**Kick-off: automatic soil testing rig**

Our customer is a ground survey firm that tests plots for house builders. Its crews still sound by hand, which is slow and gives results that vary with the crew. It wants a tracked, walk-behind rig that makes the screw weight sounding test of JIS A 1221 by itself, with one operator. The first ten go straight to crews this season, so long waits for tooling are out. After that we build 60 a year.

**The test**
- Load the rod in steps up to 1,000 N, turn it at no more than 60 half turns a minute, and log the half turns for each 250 mm. Resolve depth to 1 mm.
- Reach 10 m, and carry all the rods for it (24 kg).
- Pull the string out against 2,600 N, its own weight included.
- The standard fixes the rod at 19 mm diameter and the screw point at 33.3 mm across and 200 mm long.

**Power**
- Crews own 100 V, 1.8 kVA generators, 509 x 290 mm and 21 kg. The rig carries one and draws no more than 1,100 W from it.

**Getting there**
- No more than 1,900 mm long, 1,200 mm wide and 1,800 mm high on the move, for side passages and the van.
- No more than 500 kg, for the tail lift.
- At least 2 km/h, on the flat and up a 15 degree ramp.
- Mean ground pressure under 25 kPa, for lawns and fresh fill.
- It must stand level where the ground falls by 100 mm beneath it.

**Site**
- Rain and mud all year.
- If the power fails or someone hits the stop, nothing heavy may drop more than 10 mm.

**Cost**
- Aim for a build cost of 2.5 million yen at 60 a year.

## Design

**Where the 1,000 N comes from**

Everything hangs on one force: 1,000 N on the rod, in steps, and never more. I can push the rod down with a screw or a cylinder, or rest a weight on it and lift part of that weight off. A pusher can overload the rod when its control fails. A weight never presses harder than it weighs, so I choose the weight. It also lets the drives earn their keep, because motors and gears that ride on the head count as ballast.

A head that sinks while its reducer is driven backwards loses some force to drag. I allow 180 N, so head and first rod must weigh 1,180 N. Three bolted weights and six trim plates of 274 x 78 x 10 mm inside the beam make up what frame and drives lack. The drag is an estimate, so the trim plates are where I correct it.

**Rod length against height**

The stroke must be a little more than one rod. Rods of 1,000 mm need a mast 250 mm taller than rods of 750 mm do, which takes it from 1,609 to 1,859 mm and over the limit. I take 750 mm and 755 mm between the limit switches. Fourteen rods, a 180 mm starter and the point make 14 x 750 + 180 + 200 = 10,880 mm. At the lower switch the chuck grips 693 mm above the ground and 82 mm below the rod's end, so the point is 10.1 m deep.

**One mast, and a chain to climb**

Two columns would balance the pull, but they would stand round the place where the operator changes rods. I use one mast, a 90 x 4 mm square tube in S355, with the rod 260 mm in front. The pull bends it by 2,600 x 0.26 = 676 N m. At the windows in its front face about 16.5 cm³ of section modulus is left, which gives 41 MPa before the head's own offset. Eight cam followers, 278 mm apart in height, grip two welded rails. The chain lies 66 mm behind the mast's axis, so the pull alone loads them with 2,600 x 0.326 / 0.278 = 3.0 kN, or 1.5 kN on each of two followers.

A ball screw of this length would stand in mud and cost more than a chain. A number 50 roller chain is stretched down the mast's rear face, and a 19-tooth sprocket on the head climbs it at a radius of 48 mm. Head and pull together need (1,180 + 2,600) x 0.048 = 181 N m. A stock 0.4 kW motor gives 2.55 N m. Through gears of 19, 60 and 65 teeth and a 25:1 planetary reducer, 85.5:1 in all at 90%, that becomes 196 N m. The reducer is rated at 200. The margin is thin, but a bigger motor would need a bigger reducer too.

Two one-way clutches in the 65-tooth gear let the motor lift but never push. The second takes over if the first fails. Each carries 17 N m, and one left alone sees about 8. A spring brake on the motor holds the head when power goes.

**Turning a rod that passes through**

The rod runs through a hollow shaft, so its motor stands beside it. A second 0.4 kW motor with a 30:1 gear head drives the shaft through an 18 to 36 tooth chain: 2.55 x 30 x 0.9 x 2 x 0.95 = 131 N m at 25 rpm. A jammed point would over-tighten the rod joints, so a friction hub slips at 75 N m ±10%, which limits the rod to 157 N m.

Three balls lock into grooves in the rod, and a sprung sleeve holds them there. It needs no power and opens by hand. Nothing else holds the string then, and up to 24 kg of rods could run down their own hole. A holder must grip the string first, with more than its 235 N and on muddy rods too. It must stay shut while the head passes along the string with the chuck open. Its grip, its place and a way to keep the head from moving or turning the rod while holder and chuck both grip have to be worked out before release. The model doesn't have it. I estimate 3.3 GPa under the balls at rated torque. The sleeve is case-hardened 16MnCr5, but the rods are 42CrMo4, which dents at about half that unless its surface is hardened. The model names no such hardening, so either that or a gentler contact in the grooves must be settled before release. The load cell sits inside the chuck between roller bearings that take the chain's side pull, so that pull stays out of the reading.

**Carrier and layout**

Could the generator drive the tracks? At 500 kg, a 15 degree ramp with 10% rolling resistance takes 4,905 x (0.26 + 0.1) = 1.77 kN. At 2 km/h that is 980 W at the tracks, or 1.4 kW at the socket with 70% efficiency. That breaks the 1,100 W limit, so the crawler has its own 2.6 kW petrol engine and a bought gearbox with side clutches. Its 200 N m at a 76 mm radius pushes with 2.6 kN.

The tracks are 160 mm wide and bear over 764 mm. At 100 mm wide they would press with 27 kPa, too much.

Trays on both sides would make the rig over 1.3 m wide. Generator and control box therefore both hang on the right, and the rod bin stands on the left as a partial counterweight. The box is then close to the mast, and its lid can't swing fully open. The lid hangs on open hooks and lifts off instead.

Four hand jacks stand 1,465 x 624 mm apart. They are stock scaffold jacks in welded tubes, reaching 120 mm below the tracks.

**What 60 a year and 2.5 million yen allow**

Frame, deck, mast and head frame are S235 and S355 tube and plate, sawn or laser cut and welded, with no tooling. That asks for flat parts and room for weld beads. Covers and the control box are folded DC01 sheet. Gear case and bearing stand are milled aluminium, because bores must line up and a casting pattern would not pay. Wheels are the exception: 240 idler wheels, 720 roller wheels and 120 sprockets a year justify three patterns for sand castings in ductile iron, drafted both ways from the middle. Whether patterns and castings can come in time for the first ten this season is still to be asked of the foundry. Motors, reducer, clutches, bearings, chains, engine and switchgear are catalogue parts with their stock shaft ends.

**Cables, assembly and service**

One 18 mm cable arches from head to control box over a saddle on the engine hood. A conduit runs on to the chuck motor. The stop circuit loops through the plugs, so pulling one drops the contactor.

The track frame is built first, then deck, engine, jacks and trays. The mast is bolted on, and the head frame goes over it from above. Lift unit and chuck unit are built on the bench. The lift unit slides into mesh from behind and the chuck unit is lowered in, and both come off the same way for repair. Only the lift unit holds the head up, and the lower switch stops the head 10 mm short of its buffers, so it must first be lowered onto a prop or, if it is stuck, be propped tightly where it stands.

**Check against the brief**

- Test load 1,000 N: to be tested, since it rests on the 180 N of drag.
- Turning: met, 50 half turns a minute, counted by two flags on the chuck sprocket. The log for each 250 mm needs controller software, which is still to be written.
- Depth resolution: met. One sprocket turn is 302 mm and 1,200 encoder pulses, so 0.25 mm.
- Depth 10 m: met, 10.1 m, and still 10.0 m with the rig jacked up 100 mm.
- Rod and point to the standard: met, 19 mm, and 33.3 x 200 mm.
- Rods carried: met, thirteen in the bin and one in the chuck.
- Pull 2,600 N: enough on paper, 196 N m against 181. The 8% in hand rests on the assumed 90% efficiency and must cover the guides' friction, so it is to be tested.
- Generator: it fits its tray. The 1,100 W isn't shown: both motors at full output (800 W) and the 60 W supply keep within it only if motors and inverters reach 77%, and small ones give nearer 70%. The controller must keep the two from full load together; draw and start-up are to be tested.
- Size: met. About 1,660 mm long, 1,070 wide, and 1,635 high with the head right up.
- Mass: met on paper. The groups add up to 118 + 35 + 25 + 21 + 128 + 66 + 22 = 415 kg, and my specification states that. The first rig must be weighed.
- Speed: met, 2.5 km/h. Ramp: missed so far. The thrust is enough, but stability is still to be worked out and tested. The head must travel right down, with its rod held by the lower grooves, and a switch must stop the engine while it is up. That switch has to work with the generator off, so its contact, its place and its lead to the ignition have to be worked out before release. The model doesn't have it.
- Ground pressure: met, 17 kPa mean at 415 kg, and about 20 under the heavier right track.
- Levelling: met, 120 mm.
- Rain and mud: to be tested.
- Drop: missed so far while rods are changed, since nothing holds the string then. With the chuck shut I estimate under 6 mm from full speed; to be tested.
- Cost: not costed. Parts and labour have to be added up against the 2.5 million yen before release. Stock drives, scaffold jacks and welded plate serve it.

Weak spots I accept: the chuck chain has fixed centres and no tensioner, so wear shows as slack, and I chamfer the sprocket teeth to help them enter. The engine pulley's pitch diameter is only 64 mm, so it needs a cogged belt; a wrapped one is too stiff for it. A jammed rod may load its joint faces to about 660 MPa, an estimate to be tested.

design.py (build123d, millimetres) builds the pieces and their assembly, and ends with product, the parts list, where each made piece names the folder of its shop programs. Its other words: bodies: what moves as one, the first standing still; joins: how the copies of a body hold; joints: a tree, each at 0 in the pose drawn; stops: copies that meet at the end of a range; couples: gears, screws, belts and cables; rolls: how it runs on the floor; springs: their two ends; cables: drawn only; order: each copy with the way it comes from, and how far; show: about six seconds of the product at work; along: threaded on before the wire is fixed; beside: lies by the product; digs: goes into the ground; yearly: how many are made in a year; spec: the ratings, loads, sizes and flows of such a product; drives: what moves each axis; tools: tool points with their payload; harnesses: wires and cables with their ends, holds and runs, cut to length. Part 1 of 7:

FILE: design.py
"""Tracked automatic soil testing rig: a screw weight sounding unit (JIS A 1221) on a walk-behind crawler.

The origin is on the ground under the mast, +x points to the rod, and the generator rides on the right (-y).
Heights named ..._h are measured from the underside of the head's beam.
"""
from functools import cache
from math import acos, atan2, cos, degrees, dist, hypot, pi, radians, sin, sqrt, tan

from build123d import *


X, Y, Z = Vector(1, 0, 0), Vector(0, 1, 0), Vector(0, 0, 1)
SIDES = (-1, 1)  # right, left
PITCH = {3: 0.5, 4: 0.7, 5: 0.8, 6: 1, 8: 1.25, 10: 1.5, 12: 1.75, 14: 2}
CLINCH = {3: 4.2, 4: 5.4}  # holes for self-clinching nuts
relief_wide, relief_deep = 1.6, 3.2  # on each side of a chain sprocket's teeth, 0.1 to 0.15 pitches wide as in DIN 8196


def polar(r, angle, centre=(0, 0)):
    return centre[0] + r * cos(radians(angle)), centre[1] + r * sin(radians(angle))


def circle_of(d, count, first=45, centre=(0, 0)):
    return [polar(d / 2, first + 360 * k / count, centre) for k in range(count)]


def corners_of(length, width, centre=(0, 0)):
    return [(centre[0] + a * length / 2, centre[1] + b * width / 2) for a, b in ((-1, -1), (1, -1), (1, 1), (-1, 1))]


# ---- Crawler
track_y, track_width, track_links, belt_thick, tread_high = 225, 160, 38, 14, 13
idler_x, idler_d, idler_wide, idler_gap = 126, 170, 28, 50
roller_d, roller_wide, roller_gap = 112, 32, 88
idler_z, roller_z = (tread_high + belt_thick + d / 2 for d in (idler_d, roller_d))
rocker_x, rocker_z, rocker_arm, fork_gap, fork_thick = -257, 118, 142, 166, 6
bush_d, bush_long, bush_gap = 28, 20, 98  # the rocker's two bushes lie clear of the seams that shrink its tube's ends
rear_roller_x, outrigger_x = -638, -560
sprocket_x, sprocket_z, sprocket_r, sprocket_teeth = -730, 170, 69, 8
rail_y, rail_size, rail_front, rail_rear = 105, 50, 70, -875
rail_top = idler_z + rail_size / 2
post_xs = (-20, -480, -850)
tension_y, axle_d = 62, 25
slider_d, slider_drop, seal_wide = 38, 1, 7
idler_bore = (41.98, 19.1, 37.98)  # seat of the 6004 and its seal, its depth, and the sleeve's seat: the shoulder between them keeps the wheel on
roller_bore = (34.98, 25.1, 29.98)  # seat of the sleeve and the 6202, its depth, and the seal's seat: the two shoulders locate the roller both ways
crank_x, crank_z, input_x, input_z, vee_y = -800, 438, -672, 245, -125
engine_pulley_r, input_pulley_r, transmission_ratio = 32, 64, 20
engine_bolts = corners_of(162, 110, (-759, 10))
transmission_feet = corners_of(84, 2 * rail_y)
transmission_bolts = [(sprocket_x + x, y) for x, y in transmission_feet]
engine_face_y, belt_guard_spots = -100, [(-55, 0), (70, 25)]  # about the crankshaft
grip_y, grip_z, bar_d, bar_foot_x, bar_foot_y, bar_cross_x, thumb_x, lever_x = 245, 765, 25.4, -560, 178, -975, -1002, -1033
handlebar_path = [(bar_foot_x, bar_foot_y, 341), (bar_foot_x, bar_foot_y, 470), (-800, bar_foot_y, 655), (-925, grip_y, grip_z), (-1170, grip_y, grip_z)]
lever_drop, lever_arm, lever_swing, arm_long, throttle_r, throttle_swing, gear_swing = 26, 42, 20, 40, 14, 60, 25
clutch_arm_at, shift_arm_at, throttle_arm_at = (-52, -5), (15, 55), (115, 5)  # about the drive axle and the crankshaft
console_front, console_rear, console_half, console_low = -845, -992, 212, 715
console_top = grip_z + bar_d / 2 + 3
console_clip_ys, console_clip_drop = (-110, 0, 110), 54
guard_y, guard_x = 160, -480
guard_path = [(console_front, 0, 724), (console_front + 30, 0, 724), (guard_x, 0, 650), (guard_x, 0, 374)]
hood_slope = degrees(atan2(74, guard_x - console_front - 30))
rest_x, rest_half, rest_long, rest_lean = -960, 85, 181, 16
rest_bolts = [(38, s * 70) for s in SIDES]

# ---- Deck, jacks, trays and bin
deck_front, deck_rear, deck_half, deck_z, deck_tube, deck_sheet = 372, -1047, 335, 370, 35, 2
deck_low = deck_z - deck_sheet - deck_tube
notch_x, notch_half, well_half = 210, 130, 198
deck_cross_xs = (notch_x - deck_tube / 2, post_xs[0], post_xs[1], deck_rear + deck_tube / 2)
deck_bolts = [(x, s * 60) for x in post_xs[:2] for s in SIDES]
shelf_front, shelf_half, shelf_lug_y = 240, 105, 80
jack_front, jack_rear, jack_y, jack_arm = 395, -1070, 312, 52
jack_d, jack_top, jack_low, leg_d, leg_lead, leg_long, foot_size = 42.4, 415, 222, 32, 6, 410, 130
jack_wall, nut_high, leg_weld, jack_down = 4, 42, 11, 120
jack_up = jack_low - nut_high - leg_weld
keeper_holes = (16, 32)  # above the tube's end
eye_xs, ring_xs = (248, -950), (291, -975)
tray_out, tray_in, tray_z, tray_high, tray_sheet, tray_pivot_y, tray_pivot_z = -657, -292, 388, 67, 2.5, -314, 436
generator_tray_xs, box_tray_xs = (-900, -380), (-311, 137)
hook_xs = (-821, -696, -430, -145, 73)
inner_hook_xs, inner_hook_h, hook_span = (-696, -456, 112), 36, 32  # on the trays' inner walls
tray_gap = 3  # between a tray and each lug: a washer and 1 of play
tray_floor = tray_z + tray_sheet
tray_lock, tray_stop = 30, (tray_z + tray_high - tray_pivot_z + 6.5, 28)  # about the pivot
generator_x, generator_y = -640, -500
chock_y, chock_size = generator_y + 144, (400, 4, 40)
bin_x, bin_y, bin_wide, bin_deep, bin_sheet, bin_slope = -583, 230, 100, 140, 1.5, 45  # the head passes it with 25 of finger room
bin_long, bin_roof, bin_lower = 590, 352, 392
drain_wide, drain_long = 10, 12  # too narrow for a rod's stud
bin_outline = [(0, 0), (bin_long, 0, 3), (bin_roof, bin_deep, 10), (0, bin_deep)]
apron_outline = [(0, 0), (bin_deep, -bin_deep), (bin_lower, -bin_deep, 5), (bin_lower, 0)]
rod_layers = (5, 4, 3, 1)

# ---- Mast
base_y, base_tube, base_front, base_rear = 175, 50, 360, -230
base_top = deck_z + base_tube
clamp_x, clamp_reach, base_bolt_x = 342, 52, -205
base_bolts = [(x, s * y) for s in SIDES for x, y in ((clamp_x, base_y), (clamp_x, base_y + clamp_reach), (base_bolt_x, base_y))]
mast_size, mast_top, crossbar_z = 90, 1603, 1587
guide_wide, guide_high, guide_top = 25, 16, 1548
window_zs, mast_hole_z = (835, 1313), 756
chain_pitch, chain_roller, chain_links, chain_low, backing_high = 15.875, 10.16, 56, 546, 16  # ANSI 50
chain_x = -(mast_size / 2 + backing_high + 5.1)
chain_top = chain_low + chain_links * chain_pitch
anchor_zs = (chain_low - 42, chain_top + 30)
buffer_y = 119

# ---- Head
head_z, lift_down, lift_up = 810, 365, 410  # a rod's length and 5 between the limit switches
beam_front, beam_rear, beam_half, beam_h, beam_wall, beam_top = 360, -160, 125, 92, 12, 8
carriage_h, carriage_in, carriage_half, carriage_wall = 340, 63, 54, 6
follower_d, follower_hs, pad_hs = 30, (30, 308), (60, 278)
follower_x = (guide_wide + follower_d) / 2 + 0.05
side_weight, front_weight = (315, 108, 40), (250, 90, 30)
side_weight_x, weight_h, slot_long, side_slot, front_slot, side_grab, front_grab = 158, 4, 18, 67, 90, 125, 113
side_bolt, front_bolt = ((size[1] + slot_long) / 2 for size in (side_weight, front_weight))  # above a weight's lower edge
limit_x, limit_y, limit_hs, overrun, dog_long = -84, -29, (24, 58), 10, 40
dog_zs = (head_z - lift_down + overrun + limit_hs[0] - dog_long / 2, head_z + lift_up - overrun + limit_hs[1] + dog_long / 2)
chain_guard_screws = corners_of(220, 2 * beam_half - beam_wall, (210, 0))
# The rod's load is the head's weight less the drag of reducer and guides, so head and first rod weigh 1180 N for a test load of 1000 N.
trim_x, trim_h, trim_size, trim_count = 205, 40, (274, 78, 10), 3  # bolted inside each side of the beam, clear of chain and guard
trim_bolts = [(trim_x + s * 105, 28) for s in SIDES]
top_buffer_at, top_buffer_h, top_buffer_high, stop_size = (-56.5, 28.5), 20, 25, (16, 40, 18)
stop_z = head_z + lift_up + top_buffer_h + top_buffer_high + stop_size[1] / 2
stop_screws = [(0, s * 11) for s in SIDES]

# ---- Lift unit
unit_front, unit_rear, unit_half, unit_floor_h, housing_h, hood_h = -66, -200, 160, 100, 212, 338
hood_screw_h = housing_h - 7
lift_teeth, reducer_ratio = 19, 25
rotor_d, rotor_long, pinion_hub = 11, 23, 16  # shaft end to IEC 60072, frame 63
output_y, output_long, output_key = -20, 42, 36  # the reducer's stock shaft end, 25 x 42, from its shoulder
lift_r = lift_teeth * chain_pitch / (2 * pi)
shaft_at, motor_at, encoder_at = (chain_x - lift_r, 155), (-136, 272), (-174, 128)
gear_module, pinion_teeth, idler_teeth, hollow_teeth = 1.25, 19, 60, 65
first_centres, second_centres = (gear_module * (idler_teeth + z) / 2 for z in (pinion_teeth, hollow_teeth))
gear_span = dist(motor_at, shaft_at)
first_angle = degrees(atan2(shaft_at[1] - motor_at[1], shaft_at[0] - motor_at[0]) - acos((first_centres ** 2 + gear_span ** 2 - second_centres ** 2) / (2 * first_centres * gear_span)))
idler_gear_at = polar(first_centres, first_angle, motor_at)
second_angle = degrees(atan2(shaft_at[1] - idler_gear_at[1], shaft_at[0] - idler_gear_at[0]))
case_y, case_thick, case_wall, case_top_h, cover_thick = -110, 38, 12, 320, 12
case_centre, case_size = ((unit_front + unit_rear) / 2, (unit_floor_h + case_top_h) / 2), (unit_front - unit_rear, case_top_h - unit_floor_h)
cover_screws = corners_of(case_size[0] - 18, case_size[1] - 18, case_centre) + [(unit_front - 9, 213)]
shield_hs, shield_ys = (122, 205, 298), (case_y - case_wall / 2, cover_thick / 2 - unit_half)
cover_dowels = [(unit_rear + 21, unit_floor_h + 5), (unit_front - 21, case_top_h - 5)]
stand_y, stand_thick, pulley_y, big_pulley_r, small_pulley_r = 24, 15, 42, 19, 9.5
stand_size, stand_lead_in, reducer_holes = (80, 98), 0.8, circle_of(75, 6, 30)
journal_d, journal_long, stand_seat, stand_bore = 40, 12, 61.98, 56  # bearing 6908
case_screws = [(x, case_y - case_wall / 2) for x in (-180, -86)]
stand_screws = [(shaft_at[0] + s * 26, stand_y + stand_thick / 2) for s in SIDES]
bulkhead_y, bulkhead_screws = stand_y + stand_thick, [(shaft_at[0] + s * 30, 182) for s in SIDES]
roof_h, roof_way, chain_gap = 209.5, (-88, 120), 12
unit_bolts = [(x, s * 102) for s in SIDES for x in (-134, -100)]
lift_knob_x, spindle_knob_x, knob_y, handle_span = -31, 283, 106, 96
main_socket_at, round_socket_at, limit_socket_at, junction_at = (105, 174), (120, 180), (-178, 120), (-104, 118)
junction_size, motor_gland_at, limit_socket_high = (56, 72), (54, 180), 14
housing_earths, bond_earth, beam_earth = [(x, 128) for x in (-182, -162, -142)], (-60, 122), (-80, 36)  # on the housing's side, its back and the beam's end

# ---- Rotation unit and chuck
rod_x, rod_d, rod_long, starter_long, point_long, groove_at = 260, 19, 750, 180, 200, 82
groove_r, groove_d, groove_long, groove_ramp = 12, 12, 20, 35  # the ball cutter's centre and size
groove_lows = (groove_at - groove_long, rod_long - groove_at)
spanner_size, spanner_at, spanner_long, rod_edge = 14, 36, 14, 0.3  # a small chamfer leaves an end face of 112 mm2
drive_pitch, drive_roller, small_teeth, big_teeth, drive_centres, drive_h = 12.7, 7.92, 18, 36, 141, 62  # ANSI 40, 50 links
small_r, big_r = (drive_pitch / 2 / sin(pi / z) for z in (small_teeth, big_teeth))
turn_x = rod_x - drive_centres
plate_h, pedestal_h, adapter_h, housing_low_h, housing_top_h, cap_h = 104, 150, 175, 78, 165, 185
bearing_h, bearing_wide, cell_high, lead_slot = 88, 14, 16, 12
cell_h = bearing_h + 3 * bearing_wide
journal_h, lead_h, slot_h = cell_h + cell_high + bearing_wide, cell_h + cell_high / 2, cell_h + 1
hub_long, clutch_wide, clutch_key = 32, 15, 28
gear_shaft_long, clutch_key_high, clutch_h, clutch_seat = 50, 5.9, 130, 51.97  # the gear motor's stock shaft end is 25 x 50
cup_d, cup_low_h, cup_shaft_d, cup_key, pedestal_seat_h = 62, 113, 22, 32, 88
tooth_half, chain_plate = 3.6, 12.07  # ANSI 40; beside 18 teeth a hub may be 58.7 across
slip_d, slip_bush, slip_low, slip_high = 58, 40, -25.4, 19.6  # the slip hub, about the chain
cup_end_h = drive_h + slip_low + 1
foot_d, foot_high, foot_flat = 160, 8, -59  # of the motor's pedestal
ball_h, sleeve_h, sleeve_travel, retainer_h, pin_h, collar_h, spring_h = 238, 205, 12, 256, 263, 190, 192
ball_d, ball_r, ball_hole, ball_stop, race_r, cone_angle = 11.5, 11.8, 11.7, 8.8, 11.6, 30
sleeve_spin = 180 + 180 / big_teeth
sleeve_races, ball_marks = (circle_of(d, 3, -sleeve_spin) for d in (2 * race_r, 86))
housing_screws, cap_screws = circle_of(82, 4), circle_of(74, 4, 0)
pedestal_screws, adapter_screws, flange_screws = circle_of(140, 4), circle_of(86, 4, 0), corners_of(102, 102)
flag_r, flag_size, flag_holes, flag_reach, flag_arm = 56.5, (30, 14, 15), (-8, 8), 19, 5
counter_r, counter_gap, cell_lead_angle = 68, 2.4, 145  # 20 from the housing, for a spanner on its lock nut
flag_screws = [(x, s * flag_r) for s in SIDES for x in flag_holes]
adapter_size, cleat_screws = 125, [(s * 9, 0) for s in SIDES]
counter_at = polar(counter_r, 131, (rod_x, 0))
spindle_bolts, spindle_dowels = [(80, s * knob_y) for s in SIDES], [(112, -knob_y), (330, knob_y)]
dowel_angle = degrees(atan2(2 * knob_y, spindle_dowels[1][0] - spindle_dowels[0][0]))
dowel_slot = [polar(s * 1.5, dowel_angle, spindle_dowels[0]) for s in SIDES]
lift_handle_x, hoop_x, hoop_y, hoop_front, hoop_d = 195, 213, 81, 338, 12
hoop_screws = [(x, s * hoop_y) for s in SIDES for x in (250, 305)]
hoop_side = [(0, 0), (0, 176), (-24, 226)]
main_hoop_path = [(x, -hoop_y, z) for x, z in hoop_side] + [(x, hoop_y, z) for x, z in hoop_side[::-1]]
side_hoop_path = [(hoop_d / 2, 0, 78), (hoop_front - hoop_x, 0, 78), (hoop_front - hoop_x, 0, 0)]
grey_box_at, grey_box_size, grey_box_deep, amplifier_size = (124, 338), (105, 147), 52, (76, 50)

# ---- Control box, about the middle of its floor
box_x, box_y, box_long, box_wide, box_high, box_sheet = -96, -462, 296, 320, 376, 2
box_z = tray_floor + 6
door_size, door_centre, window_size, window_centre = (284, 312), (-2, 164), (130, 186), (54, 200)
door_screws = corners_of(door_size[0] - 24, door_size[1] - 24, door_centre)
panel_screw_ys, panel_screw_h = (-145, 130), 362
panel_play = 1  # on each side, for four coats and the scatter of folding and welding
wall_high = box_high - 2 * box_sheet + sqrt(box_sheet ** 2 - (box_sheet - panel_play) ** 2)  # the panel's bends sit on the walls and centre it
hinge_back, hinge_rise, knuckle_d, hook_long, hook_window = panel_play + 6, 5, 8, 8, 16  # the pin, from the shut lid's edge
lid_high, lid_lip, hinge_x, hinge_long, hinge_y, lid_swing = 42, 1.6, 108, 65, box_wide / 2 + hinge_back, 36.4
lid_top = box_high + lid_lip + lid_high
hinge_h = lid_top + hinge_rise
latch_y, latch_h, latch_pivot, loop_pivot, loop_long, keeper_h = -116, 315, (28, 9), (2, 7), 78, 405
vent_centre, vent_size, box_handle_h = (62, 195), (160, 175), 316
button_spots = [(-14, -112), (28, -112), (69, -112), (-14, -52), (28, -52), (69, -52), (110, -45), (110, 30)]
stop_spot, selector_spot, lamp_spots = (112, -112), (45, 35), [(50, 105), (114, 90)]
device_spots = [*button_spots, stop_spot, selector_spot, *lamp_spots]
keypad_spot, display_spot, device_deep = (-88, -70), (-65, 75), 36
blank_spot, blank_size = (96, 130), (30, 18)
chassis_y, chassis_screws = 146, corners_of(250, 260, (0, 160))
controller_size, controller_at = (170, 110), (20, -60)
box_socket_at, cord_at, fan_at = (100, 115), (-60, 110), (-20, 225)
breaker_at, breaker_size, breaker_nose = (34, 139), (70, 36, 52), (40, 30)  # behind the window
breaker_screws = [(s * 28, 0) for s in SIDES]
earth_spots = [(-115, 20), (-125, 60), (120, 50), (-120, -135)]  # on the floor
wall_earth, panel_earth, door_earth, chassis_earths = (75, 335), (-20, 138), (-70, 130), [(108, 70), (45, 138), (-62, 110), (-36, 122), (112, 105)]
box_ties = [(s, -82, h) for s in SIDES for h in (160, 255)]  # side, y, height
chassis_units = {  # x, height, width, tall, deep
    "Lift inverter": (-75, 225, 68, 128, 110), "Chuck inverter": (5, 225, 68, 128, 110), "Power supply": (75, 215, 40, 100, 90), "Braking resistor": (118, 190, 24, 130, 30),
    "Mains filter": (0, 75, 50, 90, 40), "Contactor": (70, 75, 45, 90, 70)}


# ---- Modelling helpers: some return places, lines or sketches, the others work on the part that is being built
def at(x=0, y=0, z=0, up=Z, spin=0):
    """A place whose own z points along up. Upright places keep their own y pointing to the sky."""
    up = Vector(up)
    return Plane((x, y, z), x_dir=X if abs(up.Z) > 0.99 else Z.cross(up), z_dir=up).location * Rot(0, 0, spin)


def blended(points, radii, closed):
    """A line through points, with its corners rounded to these radii."""
    points, turns = [Vector(p) for p in points], []
    for k, (b, radius) in enumerate(zip(points, radii)):
        if radius:
            u, v = (points[k - 1] - b).normalized(), (points[(k + 1) % len(points)] - b).normalized()
            half = radians(u.get_angle(v)) / 2
            turns.append([b + u * (radius / tan(half)), b + (u + v).normalized() * (radius / sin(half) - radius), b + v * (radius / tan(half))])
        else:
            turns.append([b])
    edges = []
    for turn, following in zip(turns, turns[1:] + turns[:closed]):
        if len(turn) == 3:
            edges.append(Edge.make_three_point_arc(*turn))
        if (following[0] - turn[-1]).length > 1e-6:
            edges.append(Edge.make_line(turn[-1], following[0]))
    return Wire(edges)


def outline(corners, plane=Plane.XY):
    """A sketch through corners (x, y) or (x, y, radius)."""
    if sum(a[0] * b[1] - a[1] * b[0] for a, b in zip(corners, corners[1:] + corners[:1])) < 0:
        corners = corners[::-1]
    return plane * Face(blended([c[:2] for c in corners], [sum(c[2:]) for c in corners], closed=True))


def rectangle(length, width, radius=0, centre=(0, 0), plane=Plane.XY):
    return outline([(*c, radius) for c in corners_of(length, width, centre)], plane)


def slot(a, b, width, plane=Plane.XY):
    with BuildSketch(plane) as sketch:
        SlotCenterPoint(((a[0] + b[0]) / 2, (a[1] + b[1]) / 2), b, width)
    return sketch.sketch


def round_topped(width, low, centre, plane=Plane.XY):
    """A lug that is square at y = low and round about (0, centre)."""
    with BuildSketch(plane) as sketch:
        with BuildLine():
            Polyline((-width / 2, centre), (-width / 2, low), (width / 2, low), (width / 2, centre))
            ThreePointArc((width / 2, centre), (0, centre + width / 2), (-width / 2, centre))
        make_face()
    return sketch.sketch


def wrapped(wheels, grow=0):
    """The line of a belt round wheels (x, y, r), which are listed anticlockwise."""
    ring = [(w[:2], w[2] + grow) for w in wheels]
    spans = list(zip(ring, ring[1:] + ring[:1]))
    leaves = [degrees(atan2(b[1] - a[1], b[0] - a[0]) - acos((ra - rb) / dist(a, b))) for (a, ra), (b, rb) in spans]
    edges = []
    for k, ((a, ra), (b, rb)) in enumerate(spans):
        middle = leaves[k - 1] + (leaves[k] - leaves[k - 1]) % 360 / 2
        edges += [Edge.make_three_point_arc(*(polar(ra, t, a) for t in (leaves[k - 1], middle, leaves[k]))), Edge.make_line(polar(ra, leaves[k], a), polar(rb, leaves[k], b))]
    return Wire(edges)


def band(wheels, inside, outside, low, high):
    add(Solid.extrude(Pos(0, 0, low) * Face(wrapped(wheels, outside), [wrapped(wheels, inside)]), Z * (high - low)))


def stations(line, count, first):
    """Places at even steps round a closed line, from the point nearest to first; their x runs along it, their y points inward."""
    start = line.param_at_point(line.closest_points(Vector(*first))[0])
    return [Pos(line @ (t := (start + k / count) % 1)) * Rot(0, 0, degrees(atan2((line % t).Y, (line % t).X))) for k in range(count)]


def block(x0, x1, y0, y1, z0, z1, mode=Mode.ADD):
    with Locations(((x0 + x1) / 2, (y0 + y1) / 2, (z0 + z1) / 2)):
        Box(abs(x1 - x0), abs(y1 - y0), abs(z1 - z0), mode=mode)


def boss(d, low, high, spots=((0, 0),), plane=Plane.XY, mode=Mode.ADD):
    with Locations(*[plane.location * Pos(*spot, (low + high) / 2) for spot in spots]):
        Cylinder(d / 2, abs(high - low), mode=mode)


def bore(d, low, high, spots=((0, 0),), plane=Plane.XY):
    boss(d, low, high, spots, plane, Mode.SUBTRACT)


def cut(sketch, amount):
    extrude(Sketch(sketch) if isinstance(sketch, list) else sketch, amount, mode=Mode.SUBTRACT)


def sunk(profile, spots, plane):
    """Holes of a (diameter, depth) profile that ends in the drill's point, in the face that lies in plane."""
    d, depth = profile[-1]
    tool = Solid.revolve(outline([(0, 0), *[(w / 2, -z) for w, z in profile], (0, -depth - d / 2 / tan(radians(59)))], Plane.XZ), 360, Axis.Z)
    add([plane.location * Pos(*spot) * tool for spot in spots], mode=Mode.SUBTRACT)


def drilled(d, depth, spots=((0, 0),), plane=Plane.XY):
    sunk([(d, 0), (d, depth)], spots, plane)


def tapped(d, depth, spots=((0, 0),), plane=Plane.XY):
    core = round(d - PITCH[d] + 0.01, 1)
    sunk([(d, 0), (d, depth), (core, depth), (core, depth + 3 * PITCH[d])], spots, plane)


def top(z):
    return Plane.XY.offset(z)


def under(z=0):
    """The underside at height z; its y runs the other way."""
    return Plane((0, 0, z), x_dir=X, z_dir=-Z)


def turned(*profile):
    """Revolves (diameter, z) or (diameter, z, chamfer) corners about Z."""
    points = [Vector(c[0] / 2, c[1]) for c in profile]
    corners = []
    for k, c in enumerate(profile):
        near = (points[k - 1], points[(k + 1) % len(points)])
        corners += [points[k] + (n - points[k]).normalized() * c[2] for n in near] if len(c) == 3 else [points[k]]
    revolve(outline([(p.X, p.Y) for p in corners], Plane.XZ), Axis.Z)


def ring(inside, outside, length, edge=0):
    edge = (edge,) if edge else ()
    turned((inside, 0, *edge), (outside, 0, *edge), (outside, length, *edge), (inside, length, *edge))


def box_tube(size, wall, length, plane=Plane.XY):
    """Square hollow section along Z."""
    extrude(rectangle(size, size, 2 * wall, plane=plane), length)
    cut(rectangle(size - 2 * wall, size - 2 * wall, wall, plane=plane), length)


def bent(path, d, radius, wall=0):
    line = blended(path, [0, *[radius] * (len(path) - 2), 0], closed=False)
    mouth = Plane(path[0], z_dir=Vector(path[1]) - Vector(path[0]))
    sweep(Face(Wire.make_circle(d / 2, mouth), [Wire.make_circle(d / 2 - wall, mouth)] if wall else None), line)


def staple(span, height):
    return [(-span / 2, 0, 0), (-span / 2, 0, height), (span / 2, 0, height), (span / 2, 0, 0)]


def flange(a, b, t, flat, angle=90, radius=None, ears=(0, 0)):
    """Folds a flange up from the edge a-b of a sheet that lies left of that edge, between z = 0 and t. Ears widen its flat to close a corner."""
    r, along = radius or t, (Vector(*b) - Vector(*a)).normalized()
    out = along.cross(Z)
    hinge = Axis(Vector(*a, r + t), -along)
    add(Solid.revolve(Face(Wire.make_polygon([(*a, 0), (*b, 0), (*b, t), (*a, t)])), angle, hinge))
    root = Plane(Vector(*a), x_dir=out, z_dir=Z)
    add(Solid.make_box(flat, dist(a, b), t, root).rotate(hinge, angle))
    if any(ears):
        add(Solid.make_box(flat - t, dist(a, b) + sum(ears), t, root.shift_origin(root.origin + out * t - along * ears[0])).rotate(hinge, angle))


def pan(length, width, height, t, sides=(0, 1, 2, 3), centre=(0, 0)):
    """A folded tray of these outer sizes, open to +z. Its sides count anticlockwise from the one at -y."""
    inset = [2 * t * (k in sides) for k in range(4)]
    x0, x1, y0, y1 = centre[0] - length / 2 + inset[3], centre[0] + length / 2 - inset[1], centre[1] - width / 2 + inset[0], centre[1] + width / 2 - inset[2]
    floor = [(x0, y0), (x1, y0), (x1, y1), (x0, y1)]
    extrude(outline(floor), t)
    for k in sides:
        flange(floor[k], floor[(k + 1) % 4], t, height - 2 * t, ears=[(t - 0.3) * (n % 4 in sides) for n in (k - 1, k + 1)])


def toothed(flank, teeth, tip, root):
    """A wheel's outline from the points of one flank, root to tip, of the tooth that lies on +x."""
    edges = []
    for k in range(teeth):
        middle, step = 360 * k / teeth, 360 / teeth
        rising, falling = [Vector(*polar(r, middle - a)) for r, a in flank], [Vector(*polar(r, middle + a)) for r, a in flank[::-1]]
        edges += [Edge.make_three_point_arc(*rising), Edge.make_three_point_arc(rising[-1], polar(tip, middle), falling[0]), Edge.make_three_point_arc(*falling),
                  Edge.make_three_point_arc(falling[-1], polar(root, middle + step / 2), polar(flank[0][0], middle + step - flank[0][1]))]
    return Face(Wire(edges))


def spur(teeth, backlash=0.12):
    """Involute teeth of 20 degrees."""
    pitch = gear_module * teeth / 2
    base, root, tip = pitch * cos(radians(20)), pitch - 1.25 * gear_module, pitch + gear_module
    involute = lambda r: tan(acos(min(base / r, 1))) - acos(min(base / r, 1))
    half = lambda r: degrees((pi * gear_module / 2 - backlash) / (2 * pitch) + involute(pitch) - involute(r))
    return toothed([(r, half(r)) for r in (root, pitch, tip)], teeth, tip, root)


def chain_wheel(teeth, pitch_r, seat_r, tip_r):
    """Teeth for rollers: a round seat, and flanks that clear the involute on which a roller leaves."""
    def flank(t):
        x, y = pitch_r * (cos(t) + t * sin(t)) - seat_r * sin(t), pitch_r * (sin(t) - t * cos(t)) + seat_r * cos(t)
        return hypot(x, y), 180 / teeth - degrees(atan2(y, x))
    last = (sqrt(tip_r ** 2 - pitch_r ** 2) + seat_r) / pitch_r
    return toothed([flank(t) for t in (0, 0.8 * last, last)], teeth, tip_r, pitch_r - seat_r)


def sprocket_rim(teeth, pitch_r, seat_r, tip_r, half):
    """A toothed plate whose teeth are chamfered on both sides, so that they find their way between the chain's inner plates."""
    extrude(chain_wheel(teeth, pitch_r, seat_r, tip_r), half, both=True)
    wedge = [(tip_r - relief_deep, half), (tip_r + relief_deep, half), (tip_r + relief_deep, half - 2 * relief_wide)]
    for s in SIDES:
        revolve(outline([(r, s * z) for r, z in wedge], Plane.XZ), Axis.Z, mode=Mode.SUBTRACT)


# ---- Frames and hole patterns that several pieces share
def head(x, y, h, up=Z, spin=0):
    return at(x, y, head_z + h, up, spin)


def both(x, y, z, thick):
    """An upright plate on each side, its inner face at y."""
    return [at(x, -y, z, -Y), at(x, y + thick, z, -Y)]


def facing_out(x, y, z):
    return [at(x, s * y, z, s * Y) for s in SIDES]


def facing_in(x, y, z):
    return [at(x, s * y, z, -s * Y) for s in SIDES]


def geared(spot, y, spin=0):
    return head(spot[0], y, spot[1], -Y, spin)


def on_chuck(h, spin=0):
    return head(rod_x, 0, h, spin=spin)


def on_turn(h):
    return head(turn_x, 0, h, spin=180 / small_teeth)


def on_panel(spot):
    return in_box * at(*spot, box_high)


def on_chassis(name):
    return in_box * at(chassis_units[name][0], chassis_y, chassis_units[name][1], -Y)


def behind(screw, grip):
    """The places of the nuts on a kind of screw."""
    return [place * at(z=-grip, up=-Z) for place in places[screw]]


def board_holes(size, centre=(0, 0)):
    return corners_of(size[0] - 10, size[1] - 10, centre)


def meshed(spin, teeth, toward, mate_teeth):
    """How a gear is turned so that it meshes with one that is turned by spin."""
    return toward + 180 + 180 / mate_teeth + (toward - spin) * teeth / mate_teeth


rollers = [(s, x) for s in SIDES for x in (rocker_x + rocker_arm, rocker_x - rocker_arm, rear_roller_x)]
idler_end, rocker_end = track_y + idler_gap / 2 + idler_wide - seal_wide, track_y + fork_gap / 2 + fork_thick
idler_seat, roller_seat = idler_gap / 2 + idler_wide - seal_wide - 12, roller_gap / 2 + roller_wide - seal_wide - 11  # from a track's middle to the bearings
on_hood = Pos(*guard_path[2]) * Rot(0, hood_slope, 0) * Pos(0, 0, 5)
on_rest = Pos(rest_x, 0, console_top + 4) * Rot(0, rest_lean, 0)
gearbox_arms = [at(x, s * 70, z, s * Y) for s, (x, z) in ((-1, clutch_arm_at), (1, clutch_arm_at), (1, shift_arm_at))]
throttle_arm = at(throttle_arm_at[0], 125, throttle_arm_at[1], Y, 45)
bar_slope = (Vector(handlebar_path[3]) - Vector(handlebar_path[2])).normalized()
jacks = [(at(x, s * jack_y, 0, spin=90 - 90 * end), s * end) for s in SIDES for x, end in ((jack_front, 1), (jack_rear, -1))]  # each with the way out, along its own y
jack_legs = [jack * Rot(0, 0, spin) for (jack, _), spin in zip(jacks, (24, 20, -25, 0))]
jack_nuts = [jack * at(0, 0, jack_low, spin=spin) for (jack, _), spin in zip(jacks, (42, 60, -38, 20))]
tray_ends = [(s, x) for xs in (generator_tray_xs, box_tray_xs) for s, x in zip(SIDES, xs)]
tray_pivots = [at(x, tray_pivot_y, tray_pivot_z, s * X) for s, x in tray_ends]
on_generator = at(generator_x, generator_y, tray_floor)
outlet = at(246, -10, 165, X)
in_bin = at(bin_x, bin_y, deck_z, -Y, bin_slope)
on_slope = Pos(bin_x, bin_y + bin_sheet, deck_z) * Rot(0, -bin_slope, 0)
in_pocket = Pos((in_bin * Pos(20, bin_deep, 0)).position)
followers = [head(k * follower_x, s * carriage_in, h, s * Y) for s in SIDES for h in follower_hs for k in SIDES]
weights = facing_out(side_weight_x, beam_half, head_z + weight_h) + [head(beam_front, 0, weight_h, X)]
weight_sizes = [(side_weight, side_slot, side_bolt, side_grab)] * 2 + [(front_weight, front_slot, front_bolt, front_grab)]
grabs = [place * at(s * grab, size[1] / 2, size[2], spin=90) for place, (size, *_, grab) in zip(weights, weight_sizes) for s in SIDES]
clamps = [head(x, s * knob_y, h) for x, h in ((lift_knob_x, unit_floor_h), (spindle_knob_x, plate_h)) for s in SIDES]
pinion_spin = first_angle
idler_spin = meshed(pinion_spin, pinion_teeth, first_angle, idler_teeth)
hollow_spin = meshed(idler_spin, idler_teeth, second_angle, hollow_teeth)
lift_spin = 180 / lift_teeth - degrees((head_z + shaft_at[1] - chain_low) % chain_pitch / lift_r)
drive_screws = circle_of(75, 4, 45, motor_at)
reducer_screws = [(shaft_at[0] + x, shaft_at[1] + h) for x, h in reducer_holes]
encoder_feet = [(encoder_at[0] + s * 11, 102) for s in SIDES]
housing_feet = [head(x, unit_half, beam_h + 4, Y) for x in (-176, -90)] + [head(unit_rear, -80, beam_h + 4, -X)]
in_grey_box = head(grey_box_at[0], 62, grey_box_at[1], Y)
grey_box_feet = corners_of(52, 40, (grey_box_at[0] - turn_x, grey_box_at[1] - adapter_h - 18))
grey_box_screws = corners_of(grey_box_size[0] - 12, grey_box_size[1] - 12)
grey_box_ways = [(20, 20, 32), (12, -9, 32), (12, -30, 32)]  # thread, across, deep
in_box = at(box_x, box_y, box_z)
printer_at, port_at = (window_centre[0], 218), (93, breaker_at[1])
latches = [in_box * at(s * box_long / 2, latch_y, latch_h, s * X) for s in SIDES]
lid_open = in_box * Pos(0, hinge_y, hinge_h) * Rot(-270, 0, 0) * Pos(0, -hinge_y, -hinge_h)  # from shut to hanging behind the box
on_lid = lid_open * at(0, 0, lid_top, -Z)
vent_centres = (vent_centre, (fan_at[0], fan_at[1] - 8))
vent_screws = [corners_of(vent_size[0] - 20, vent_size[1] - 20, centre) for centre in vent_centres]
unit_feet = [(x, h + s * (tall / 2 - 6)) for x, h, _, tall, _ in chassis_units.values() for s in SIDES]
earth_studs = [(in_box * place, box_sheet) for place in (*[at(*spot) for spot in earth_spots], at(-box_long / 2, *wall_earth, X), at(*panel_earth, box_high, -Z))]
earth_studs.append((in_box * at(door_earth[0], -box_wide / 2 - 12, door_earth[1], Y), 1.5))  # each with its sheet's thickness
earth_studs += [(head(x, unit_half, h, -Y), 2) for x, h in housing_earths] + [(head(unit_rear + 2, *bond_earth, -X), 2)]
main_sockets = [head(unit_rear, *main_socket_at, -X), in_box * at(-box_long / 2, *box_socket_at, -X)]
thick_handles = [head(lift_handle_x, s * knob_y, plate_h) for s in SIDES] + [head(case_centre[0], -unit_half, 180, -Y)]
thin_handles = [head(case_centre[0], unit_half, 190, Y)] + [in_box * at(s * box_long / 2, 0, box_handle_h, s * X) for s in SIDES]

# ---- Bent rods and tubes: centre line, diameter, bend radius and wall
right_handlebar_bend = ([(x, -y, z) for x, y, z in handlebar_path], bar_d, 80, 3)
left_handlebar_bend = (handlebar_path, bar_d, 80, 3)
guard_rod_bend = (guard_path, 10, 25)
lashing_loop_bend = (staple(60, 42), 8, 22)
rack_hoop_bend = (staple(224, 88), 8, 24)
bin_handle_bend = (staple(100, 32), 8, 14)
strap_hook_bend = (staple(hook_span, 33), 6, 10)
weight_handle_bend = (staple(72, 32), 8, 13)
carry_handle_bend = (staple(handle_span, 38), 11, 17)
main_hoop_bend = (main_hoop_path, hoop_d, 22)
side_hoop_bend = (side_hoop_path, hoop_d, 26)


# ---- Track frame
def make_frame_rail():
    with BuildPart() as part:
        box_tube(rail_size, 5, rail_front - rail_rear)
        bore(axle_d + 0.03, -30, 30, [(rocker_z - idler_z, rocker_x - rail_rear)], Plane.YZ)
        bore(20, -30, 30, [(0, x - rail_rear) for x, _ in transmission_bolts[:2]], Plane.XZ)
        bore(9, -30, 0, [(0, rail_front - 30 - rail_rear)], Plane.XZ)
    return part.part


def make_rail_sleeve():
    with BuildPart() as part:
        ring(11, 19.9, rail_size)  # welded flush through both walls
    return part.part


def make_outrigger():
    with BuildPart() as part:
        box_tube(40, 3, 2 * track_y + fork_gap)
    return part.part


def make_frame_post():
    with BuildPart() as part:
        box_tube(40, 3, deck_low - 8 - rail_top)
    return part.part


def make_front_bearer():
    with BuildPart() as part:
        extrude(rectangle(60, 270, 5), 8)
        bore(11, 0, 8, [(0, y) for _, y in deck_bolts[:2]])
    return part.part


def make_engine_bed():
    with BuildPart() as part:
        left = [(-450, 135, 5), (-505, 135, 5), (-505, 196, 5), (-605, 196, 5), (-605, 135, 5), (-880, 135, 5)]
        belt_way = [(-820, -135, 5), (-820, -105, 5), (-605, -105, 5)]
        extrude(outline(left + [(-880, -135, 5)] + belt_way + [(x, -y, r) for x, y, r in left[3::-1]]), 8)
        cut(rectangle(100, 140, 20, (-580, 0)), 8)
        bore(11, 0, 8, deck_bolts[2:])
        cut([slot((x - 15, y), (x + 15, y), 9) for x, y in engine_bolts], 8)  # the engine slides to tension its belt
        bore(8, 0, 8, corners_of(60, 2 * bar_foot_y, (bar_foot_x, 0)))
    return part.part


def make_outer_fork():
    with BuildPart() as part:
        reach, high = outrigger_x - rear_roller_x, rail_top - roller_z
        extrude(outline([(-30, 4, 18), (6, -30, 18), (reach + 26, high - 14, 10), (reach + 26, high + 46, 8), (reach - 34, high + 46, 8)]), fork_thick)
        cut(slot((0, 0), (0, -50), 8.4), fork_thick)
    return part.part


def make_inner_fork():
    with BuildPart() as part:
        reach, high = outrigger_x - rear_roller_x, rail_top - roller_z
        extrude(outline([(-30, 4, 18), (6, -30, 18), (reach + 14, high - 22, 10), (reach + 14, high), (reach - 50, high)]), fork_thick)
        cut(slot((0, 0), (0, -50), 8.4), fork_thick)
    return part.part


def make_tension_lug():
    with BuildPart() as part:
        extrude(rectangle(2 * (rail_y - rail_size / 2 - tension_y), 30), 12)
        bore(12, 0, 12)
    return part.part


def make_idler_slider():
    with BuildPart() as part:
        turned((0, -130), (slider_d, -130, 2), (slider_d, 24, 2), (0, 24))  # enters the narrowest rail of EN 10219, and a screw clamps it to the rail's floor
        bore(axle_d + 1, -20, 20, [(slider_drop, 0.5)], Plane.YZ)  # the axle can skew in it, so that each track takes its own tension
        bore(8, 0, 24)
    return part.part


def make_idler_axle():
    with BuildPart() as part:
        half, shoulder = idler_end, 2 * track_y - idler_end
        turned((0, -half), (20, -half, 0.8), (20, -shoulder), (axle_d, -shoulder), (axle_d, shoulder), (20, shoulder), (20, half, 0.8), (0, half))
        tapped(8, 20, plane=top(half))
        tapped(8, 20, plane=under(-half))
    return part.part


def make_rocker_axle():
    with BuildPart() as part:
        half = rocker_end + 0.5
        boss(axle_d, -half, half)
        tapped(8, 20, plane=top(half))
        tapped(8, 20, plane=under(-half))
    return part.part


def make_bearing_spacer():
    with BuildPart() as part:
        ring(20.5, 26, 2 * idler_seat, 0.4)
    return part.part


def make_rocker_spacer():
    with BuildPart() as part:
        ring(axle_d + 0.2, 36, track_y - fork_gap / 2 - fork_thick - rail_y - rail_size / 2, 0.4)
    return part.part


def make_axle_cap():
    with BuildPart() as part:
        turned((8.5, 0), (axle_d, 0, 0.8), (axle_d, seal_wide + 0.5), (27, seal_wide + 0.5), (27, seal_wide + 3.5, 0.5), (8.5, seal_wide + 3.5))  # the outer seal runs on its spigot
    return part.part


def make_rocker_cap():
    with BuildPart() as part:
        ring(8.4, 33, 3)
    return part.part


# ---- Running gear
def idler_windows():
    """The five openings between the spokes, drafted both ways from the middle of the wheel."""
    def window(grow, z):
        with BuildSketch(top(z)) as sketch:
            Circle(74 + grow)
            Circle(31 - grow, mode=Mode.SUBTRACT)
            apex = (8 - grow) / sin(radians(36))
            Polygon((apex, 0), polar(120, -36, (apex, 0)), polar(120, 36, (apex, 0)), align=None, mode=Mode.INTERSECT)
            fillet(sketch.vertices(), 6 + grow)
        return sketch.sketch.face().outer_wire()
    return [Rot(0, 0, 72 * k) * Solid.make_loft([window(0.4, -9), window(0, 0), window(0.4, 9)], ruled=True) for k in range(5)]


def cast_wheel(d, wide, hub_d, seat_d, seat_deep, neck_d, web, stock=0):
    """Rim, web and hub, drafted from the middle; the bearing's seat opens to +z. With stock it is the raw casting: a solid hub, and metal on tread and faces."""
    edge, draft = wide / 2 + stock, 0.6 * stock
    hole = [(0, -edge), (0, edge)] if stock else [(neck_d, -edge, 0.6), (neck_d, edge - seat_deep), (seat_d, edge - seat_deep), (seat_d, edge, 0.6)]
    half = [(hub_d - stock / 4, edge), (hub_d + (wide - web) / 8, web / 2, 2),
            (d - 16 - (wide - web) / 8, web / 2, 2), (d - 16 + stock / 4, edge), (d + 2 * stock, edge, *(() if stock else (1.5,)))]
    turned(*hole, *half, *([(d + 2 * stock + draft, 0)] if stock else []), *[(c[0], -c[1], *c[2:]) for c in half[::-1]])


def make_idler_wheel(stock=0):
    with BuildPart() as part:
        cast_wheel(idler_d, idler_wide, 54, *idler_bore, 14, stock)
        add(idler_windows(), mode=Mode.SUBTRACT)
    return part.part


def make_idler_sleeve():
    with BuildPart() as part:
        end, collar, spigot = idler_seat - 0.5, idler_gap / 2, 38.06  # it ends clear of the bearings
        turned((28, -end), (spigot, -end, 0.5), (spigot, -collar), (48, -collar), (48, collar), (spigot, collar), (spigot, end, 0.5), (28, end))
    return part.part


def make_roller_wheel(stock=0):
    with BuildPart() as part:
        cast_wheel(roller_d, roller_wide, 47, *roller_bore, 10, stock)
    return part.part


def make_roller_sleeve():
    with BuildPart() as part:
        end, collar = roller_seat, roller_gap / 2
        turned((28, -end), (35.06, -end, 1), (35.06, -collar), (40, -collar), (40, collar), (35.06, collar), (35.06, end, 1), (28, end))
    return part.part


def make_roller_axle():
    with BuildPart() as part:
        end, shoulder = fork_gap / 2, roller_seat
        turned((0, -end), (15, -end, 0.8), (15, -shoulder), (19, -shoulder), (19, shoulder), (15, shoulder), (15, end, 0.8), (0, end))
        tapped(8, 16, plane=top(end))
        tapped(8, 16, plane=under(-end))
    return part.part


def lip_seal(shaft, seat):
    turned((shaft, 0), (seat, 0), (seat, seal_wide), (seat - 3, seal_wide), (seat - 3, 2), (shaft + 3, 2), (shaft, 4))


def make_roller_seal():
    with BuildPart() as part:
        lip_seal(15, 30)
    return part.part


def make_idler_seal():
    with BuildPart() as part:
        lip_seal(axle_d, 42)
    return part.part


def make_rocker_plate():
    with BuildPart() as part:
        drop = roller_z - rocker_z
        with BuildSketch():
            with BuildLine():
                upper, lower = polar(18, 55, (rocker_arm, drop)), polar(18, -105, (rocker_arm, drop))
                for s in SIDES:
                    ThreePointArc((s * upper[0], upper[1]), (s * (rocker_arm + 18), drop), (s * lower[0], lower[1]))
                ThreePointArc(upper, (0, 34), (-upper[0], upper[1]))
                ThreePointArc(lower, (0, -32), (-lower[0], lower[1]))
            make_face()
        extrude(amount=fork_thick, dir=Z)
        bore(34.3, 0, fork_thick)
        bore(8.4, 0, fork_thick, [(s * rocker_arm, drop) for s in SIDES])
    return part.part


def make_rocker_tube():
    with BuildPart() as part:
        shoulder, end = fork_gap / 2, fork_gap / 2 + fork_thick
        floor, brim, mouth = bush_gap / 2, bush_gap / 2 + bush_long, bush_d + 0.5
        half = [(26, floor), (bush_d, floor), (bush_d, brim), (mouth, brim + 1), (mouth, end, 0.4), (34, end, 0.5), (34, shoulder), (38, shoulder)]
        turned(*half, *[(c[0], -c[1], *c[2:]) for c in half[::-1]])
        bore(6, -20, 0, plane=Plane.XZ)  # grease flushes both bushes from within
    return part.part


def make_rocker_bush():
    with BuildPart() as part:
        ring(axle_d + 0.06, bush_d, bush_long, 0.3)
    return part.part


def make_grease_nipple():
    with BuildPart() as part:
        turned((0, -5.5), (6, -5.5, 0.5), (6, 3), (4.5, 4), (4.5, 6), (6.5, 7.5), (4, 10), (0, 10))
        extrude(hexagon(7), 3)
    return part.part

def make_track_sprocket(stock=0):
    with BuildPart() as part:
        def star(shrink, z):
            corners = [(*polar(r - shrink, 45 * k + a), radius) for k in range(sprocket_teeth) for r, a, radius in ((68, -10 + shrink, 3), (86, -4.5 + shrink, 3), (86, 4.5 - shrink, 3), (68, 10 - shrink, 3), (sprocket_r, 22.5, 0))]
            return outline(corners, top(z)).face()
        loft([star(0.4, -9), star(0, 0), star(0.4, 9)], ruled=True)
        pocket = Solid.extrude_taper(outline([(27, -4, 3), (57, -16, 3), (57, 16, 3), (27, 4, 3)], top(3)).face(), 7 * Z, -5)
        pocket = pocket.fillet(2, pocket.edges().group_by(Axis.Z)[0])
        add([Rot(0, 0, 45 * k + 22.5) * Rot(side, 0, 0) * pocket for k in range(sprocket_teeth) for side in (0, 180)], mode=Mode.SUBTRACT)
        if stock:
            turned((0, -22), (48, -22), (50, 0), (48, 22), (0, 22))
        else:
            turned((0, -20), (44, -20, 1), (44, -10), (49.1, -10), (50, 0), (49.1, 10), (44, 10), (44, 20, 1), (0, 20))
            bore(25.02, -20, 20)
            block(0, 15.8, -4, 4, -20, 20, Mode.SUBTRACT)
    return part.part


def make_sprocket_cap():
    with BuildPart() as part:
        ring(8.4, 36, 3)
    return part.part


def make_track():
    with BuildPart() as part:
        wheels = [(sprocket_x, sprocket_z, sprocket_r), (rear_roller_x, roller_z, roller_d / 2), (idler_x, idler_z, idler_d / 2)]
        half, core = track_width / 2, belt_thick / 2
        band(wheels, 0, belt_thick, -half, half)
        links = stations(wrapped(wheels, core), 2 * track_links, (sprocket_x - 100, sprocket_z))
        tread = outline([(-13, 3 - core), (13, 3 - core), (7, -core - tread_high), (-7, -core - tread_high)])
        treads = [Solid.extrude(Pos(-6, 0, s * 12) * tread, (12, 0, s * (half - 12.5))) for s in SIDES]
        horn = [(24.5, -3), (20, 18), (12, 18), (12, -1)]
        steel_core = Solid.extrude(outline([(-z, y + core) for z, y in horn] + [(z, y + core) for z, y in horn[::-1]], Plane.ZY.offset(7)), 14 * X)
        add([link * Solid.make_box(34, 24, 22, Plane((-17, -10, -11))) for link in links[::2]], mode=Mode.SUBTRACT)
        add([link * lug for link in links[1::2] for lug in (treads[0], steel_core)] + [link * treads[1] for link in links[::2]])
        block(sprocket_x, idler_x + idler_d, -5, 0, -half, half, Mode.SUBTRACT)  # the treads flatten on the ground
    return part.part


# ---- Engine and transmission
def control_arm():
    """The arm that a Bowden cable pulls, on its shaft."""
    extrude(slot((0, 0), (0, arm_long), 14, top(2)), 4)
    boss(10, -10, 2)
    bore(3, 2, 6, [(0, arm_long)])


def arm_seat(place, side):
    """The bore for a control arm, and on one side of it the stop for its cable's sheath."""
    bore(10.1, -10, 0, plane=Plane(place))
    stop = outline([(side * x, z) for x, z in ((8, -6), (45, -6), (45, 10), (39, 10), (39, 0), (8, 0))], Plane.XZ.offset(-arm_long))
    extrude(place * stop, 6, both=True)
    bore(3, side * 38, side * 46, plane=Plane(place * at(0, arm_long, 4, X)))


def make_transmission():
    with BuildPart() as part:
        extrude(outline([(-70, -62, 45), (70, -62, 30), (118, 70, 30), (100, 122, 20), (0, 122, 20), (-70, 50, 30)], Plane.XZ), 70, both=True)
        boss(46, -140, 140, plane=Plane.XZ)
        boss(50, 70, 108, [(input_x - sprocket_x, input_z - sprocket_z)], Plane.XZ)
        for s in SIDES:
            block(-56, 56, s * 86, s * 124, rail_top - sprocket_z, rail_top - sprocket_z + 16)
            bore(30.1, s * 40, s * 140, plane=Plane.XZ)
        for arm in gearbox_arms:  # two side clutches and the gear shift
            arm_seat(arm, round(arm.z_axis.direction.Y))
        bore(17.1, 40, 108, [(input_x - sprocket_x, input_z - sprocket_z)], Plane.XZ)
        bore(118, -40, 40, plane=Plane.XZ)
        bore(76, -40, 40, [(input_x - sprocket_x, input_z - sprocket_z)], Plane.XZ)
        bore(10, -40, 0, transmission_feet)
    return part.part


def make_drive_axle():
    with BuildPart() as part:
        turned((0, -16), (116, -16), (116, -0.05), (30, -0.05), (30, track_y - 60), (25, track_y - 60), (25, track_y - 20, 1), (0, track_y - 20))
        block(10, 15.5, -4, 4, track_y - 56, track_y - 24)  # its key
        tapped(8, 20, plane=top(track_y - 20))
    return part.part


def vee_pulley(r, shaft_d, shaft_long):
    turned((0, -shaft_long), (shaft_d, -shaft_long), (shaft_d, -10), (2 * r + 8, -10), (2 * r + 8, -6), (2 * r - 8, -6), (2 * r - 8, 6), (2 * r + 8, 6), (2 * r + 8, 10), (0, 10))


def make_input_pulley():
    with BuildPart() as part:
        vee_pulley(input_pulley_r, 17, 39 - vee_y)
        for s in SIDES:
            boss(73, vee_y + s * 24, vee_y + s * 39.95)
    return part.part


def make_gearbox_arm():
    with BuildPart() as part:
        control_arm()
    return part.part


def make_engine():
    with BuildPart() as part:
        extrude(outline([(-85, -94, 10), (95, -94, 10), (95, 85, 25), (-85, 85, 40)], Plane.XZ.offset(-engine_face_y)), -150)  # crankcase
        block(-52, 136, -58, 78, deck_low - crank_z, -93)
        extrude(outline([(-112, -88, 70), (150, -88, 30), (190, 100, 20), (-112, 100, 70)], Plane.XZ.offset(-80)), -45)  # fan shroud
        boss(150, -80, -50, plane=Plane.XZ)
        barrel = Plane(at(0, -20, 0, (cos(radians(25)), 0, sin(radians(25)))))
        extrude(rectangle(70, 70, 12, plane=barrel), 215)
        extrude(Sketch([rectangle(104, 100, 14, plane=barrel.offset(118 + 10 * k)) for k in range(8)]), 3)
        extrude(rectangle(125, 105, 16, (160, -45), top(120)), 95)  # muffler
        extrude(rectangle(120, 95, 25, (160, 85), top(95)), 115)  # air cleaner
        arm_seat(throttle_arm, 1)
        bore(19.1, 40, -engine_face_y, plane=Plane.XZ)
        bore(6, -engine_face_y - 14, -engine_face_y, belt_guard_spots, Plane.XZ)
        spots = [(x - crank_x, y) for x, y in engine_bolts]
        bore(9, -110, -90, spots)
        for x, y in spots:
            block(x - (80 if x < 0 else 22), x + (22 if x < 0 else 80), y - 22, y + 22, -93, -55, Mode.SUBTRACT)
    return part.part


def make_fuel_tank():
    with BuildPart() as part:
        extrude(rectangle(190, 230, 35, (-15, 15), top(100)), 105)
        fillet(part.edges().group_by(Axis.Z)[-1], 22)
        boss(62, 205, 224, [(-15, 0)])
    return part.part


def make_recoil_starter():
    with BuildPart() as part:
        turned((0, 0), (168, 0), (160, 22), (120, 32), (0, 32))
        cut([slot(polar(56, 20 * k), polar(74, 20 * k), 8, top(18)) for k in range(18)], 20)
        boss(20, 6, 26, [polar(92, 50)])
        extrude(slot(polar(108, 36), polar(108, 64), 18, top(6)), 20)
    return part.part


def make_throttle_arm():
    with BuildPart() as part:
        control_arm()  # under the carburettor, away from the muffler
    return part.part


def make_engine_pulley():
    with BuildPart() as part:
        vee_pulley(engine_pulley_r, 19, -vee_y - 40)
    return part.part


def make_vee_belt():
    with BuildPart() as part:
        band([(crank_x, crank_z, engine_pulley_r), (input_x, input_z, input_pulley_r)], -4, 4, -5.9, 5.9)
    return part.part


def make_guard_pillar():
    with BuildPart() as part:
        extrude(hexagon(10), 40)
        boss(6, -10, 0)
        bore(6, 28, 40)
    return part.part


def make_belt_guard():
    with BuildPart() as part:
        pan(252, 154, 35, 1.5, (1, 2, 3), (-52, -25))
        block(-170, 0, -163, -102, 0, 1.5)
        bore(6.6, 0, 1.5, [(-x, z) for x, z in belt_guard_spots])
    return part.part


# ---- Handlebars, console and engine guard
def make_right_handlebar():
    with BuildPart() as part:
        bent(*right_handlebar_bend)
    return part.part


def make_left_handlebar():
    with BuildPart() as part:
        bent(*left_handlebar_bend)
    return part.part


def make_handlebar_tie():
    with BuildPart() as part:
        box_tube(bar_d, 2.5, 2 * grip_y - bar_d)
        bore(9, -20, 0, [(0, grip_y - bar_d / 2 + s * 170) for s in SIDES], Plane.XZ)
    return part.part


def make_rivet_nut():
    with BuildPart() as part:
        turned((6, -12), (9, -12, 0.5), (9, 0), (6.6, 0), (6.6, -4), (6, -4))
    return part.part


def make_handlebar_foot():
    with BuildPart() as part:
        extrude(rectangle(86, 36, 6), 8)
        bore(9, 0, 8, [(-30, 0), (0, 0), (30, 0)])
    return part.part


def make_grip():
    with BuildPart() as part:
        turned((24.6, -122), (40, -122), (40, -116), (33, -114), (35, -55), (33, -4), (36, 6, 3), (0, 6), (0, 0), (24.6, 0))
    return part.part


def make_lever_bracket():
    with BuildPart() as part:
        wire = -lever_drop - lever_arm
        boss(36, -11, 11, plane=Plane.YZ)
        extrude(outline([(-11, -10), (11, -10), (34, -58), (34, -76, 4), (22, -76, 4), (22, -50), (-11, -35, 5)], Plane.XZ), 8, both=True)
        boss(9, 34, 48, [(0, wire)], Plane.YZ)  # the sheath's adjuster
        bore(bar_d, -11, 30, plane=Plane.YZ)
        block(-11, 13, -4.2, 4.2, -76, -17, Mode.SUBTRACT)
        block(-11, 20, -4.2, 4.2, -76, -40, Mode.SUBTRACT)
        bore(3, 20, 48, [(0, wire)], Plane.YZ)
        boss(6, -9, 9, [(0, -lever_drop)], Plane.XZ)
    return part.part


def make_steering_lever():
    with BuildPart() as part:
        blade = [(-12, -28, 10), (-60, -25, 60), (-100, -28, 60), (-142, -56, 2), (-138, -62, 2), (-96, -38, 60), (-50, -37, 40)]
        extrude(outline([(7, 7, 5), (-7, 7, 5), *blade, (-10, -49, 10), (13, -49, 6)], Plane.XZ), 4, both=True)
        bore(6.1, -4, 4, [(0, 0), (6, -lever_arm)], Plane.XZ)  # pivot, and below it the nipple's eye: a squeeze pulls 14.7 of wire
    return part.part


def make_throttle_bracket():
    with BuildPart() as part:
        boss(35, -9, 9, plane=Plane.YZ)
        boss(36, 14, 34)
        boss(8, 0, 26, [(-throttle_r + 0.5, 27)], Plane.YZ)
        bore(bar_d, -9, 9, plane=Plane.YZ)
        bore(2 * throttle_r + 2.1, 22, 34)
    return part.part


def make_throttle_lever():
    with BuildPart() as part:
        boss(2 * throttle_r + 2, 22, 38)  # the wire's drum
        extrude(slot((0, 0), (-62, 10), 13, top(34.5)), 9)
    return part.part


def make_gear_bracket():
    with BuildPart() as part:
        boss(35, -8, 8, plane=Plane.YZ)
        for d, low, high in ((16, -20, -10), (8, -26, -20), (14, -28, -24.2)):
            boss(d, low, high, plane=Plane.XZ)
        extrude(slot((0, 0), (48, -arm_long), 12, Plane.XZ.offset(-18)), 4)
        block(44, 52, 15, 29, -arm_long - 5, -arm_long + 5)  # stop for the sheath
        bore(3, 44, 52, [(22, -arm_long)], Plane.YZ)
        bore(bar_d, -8, 8, plane=Plane.YZ)
    return part.part
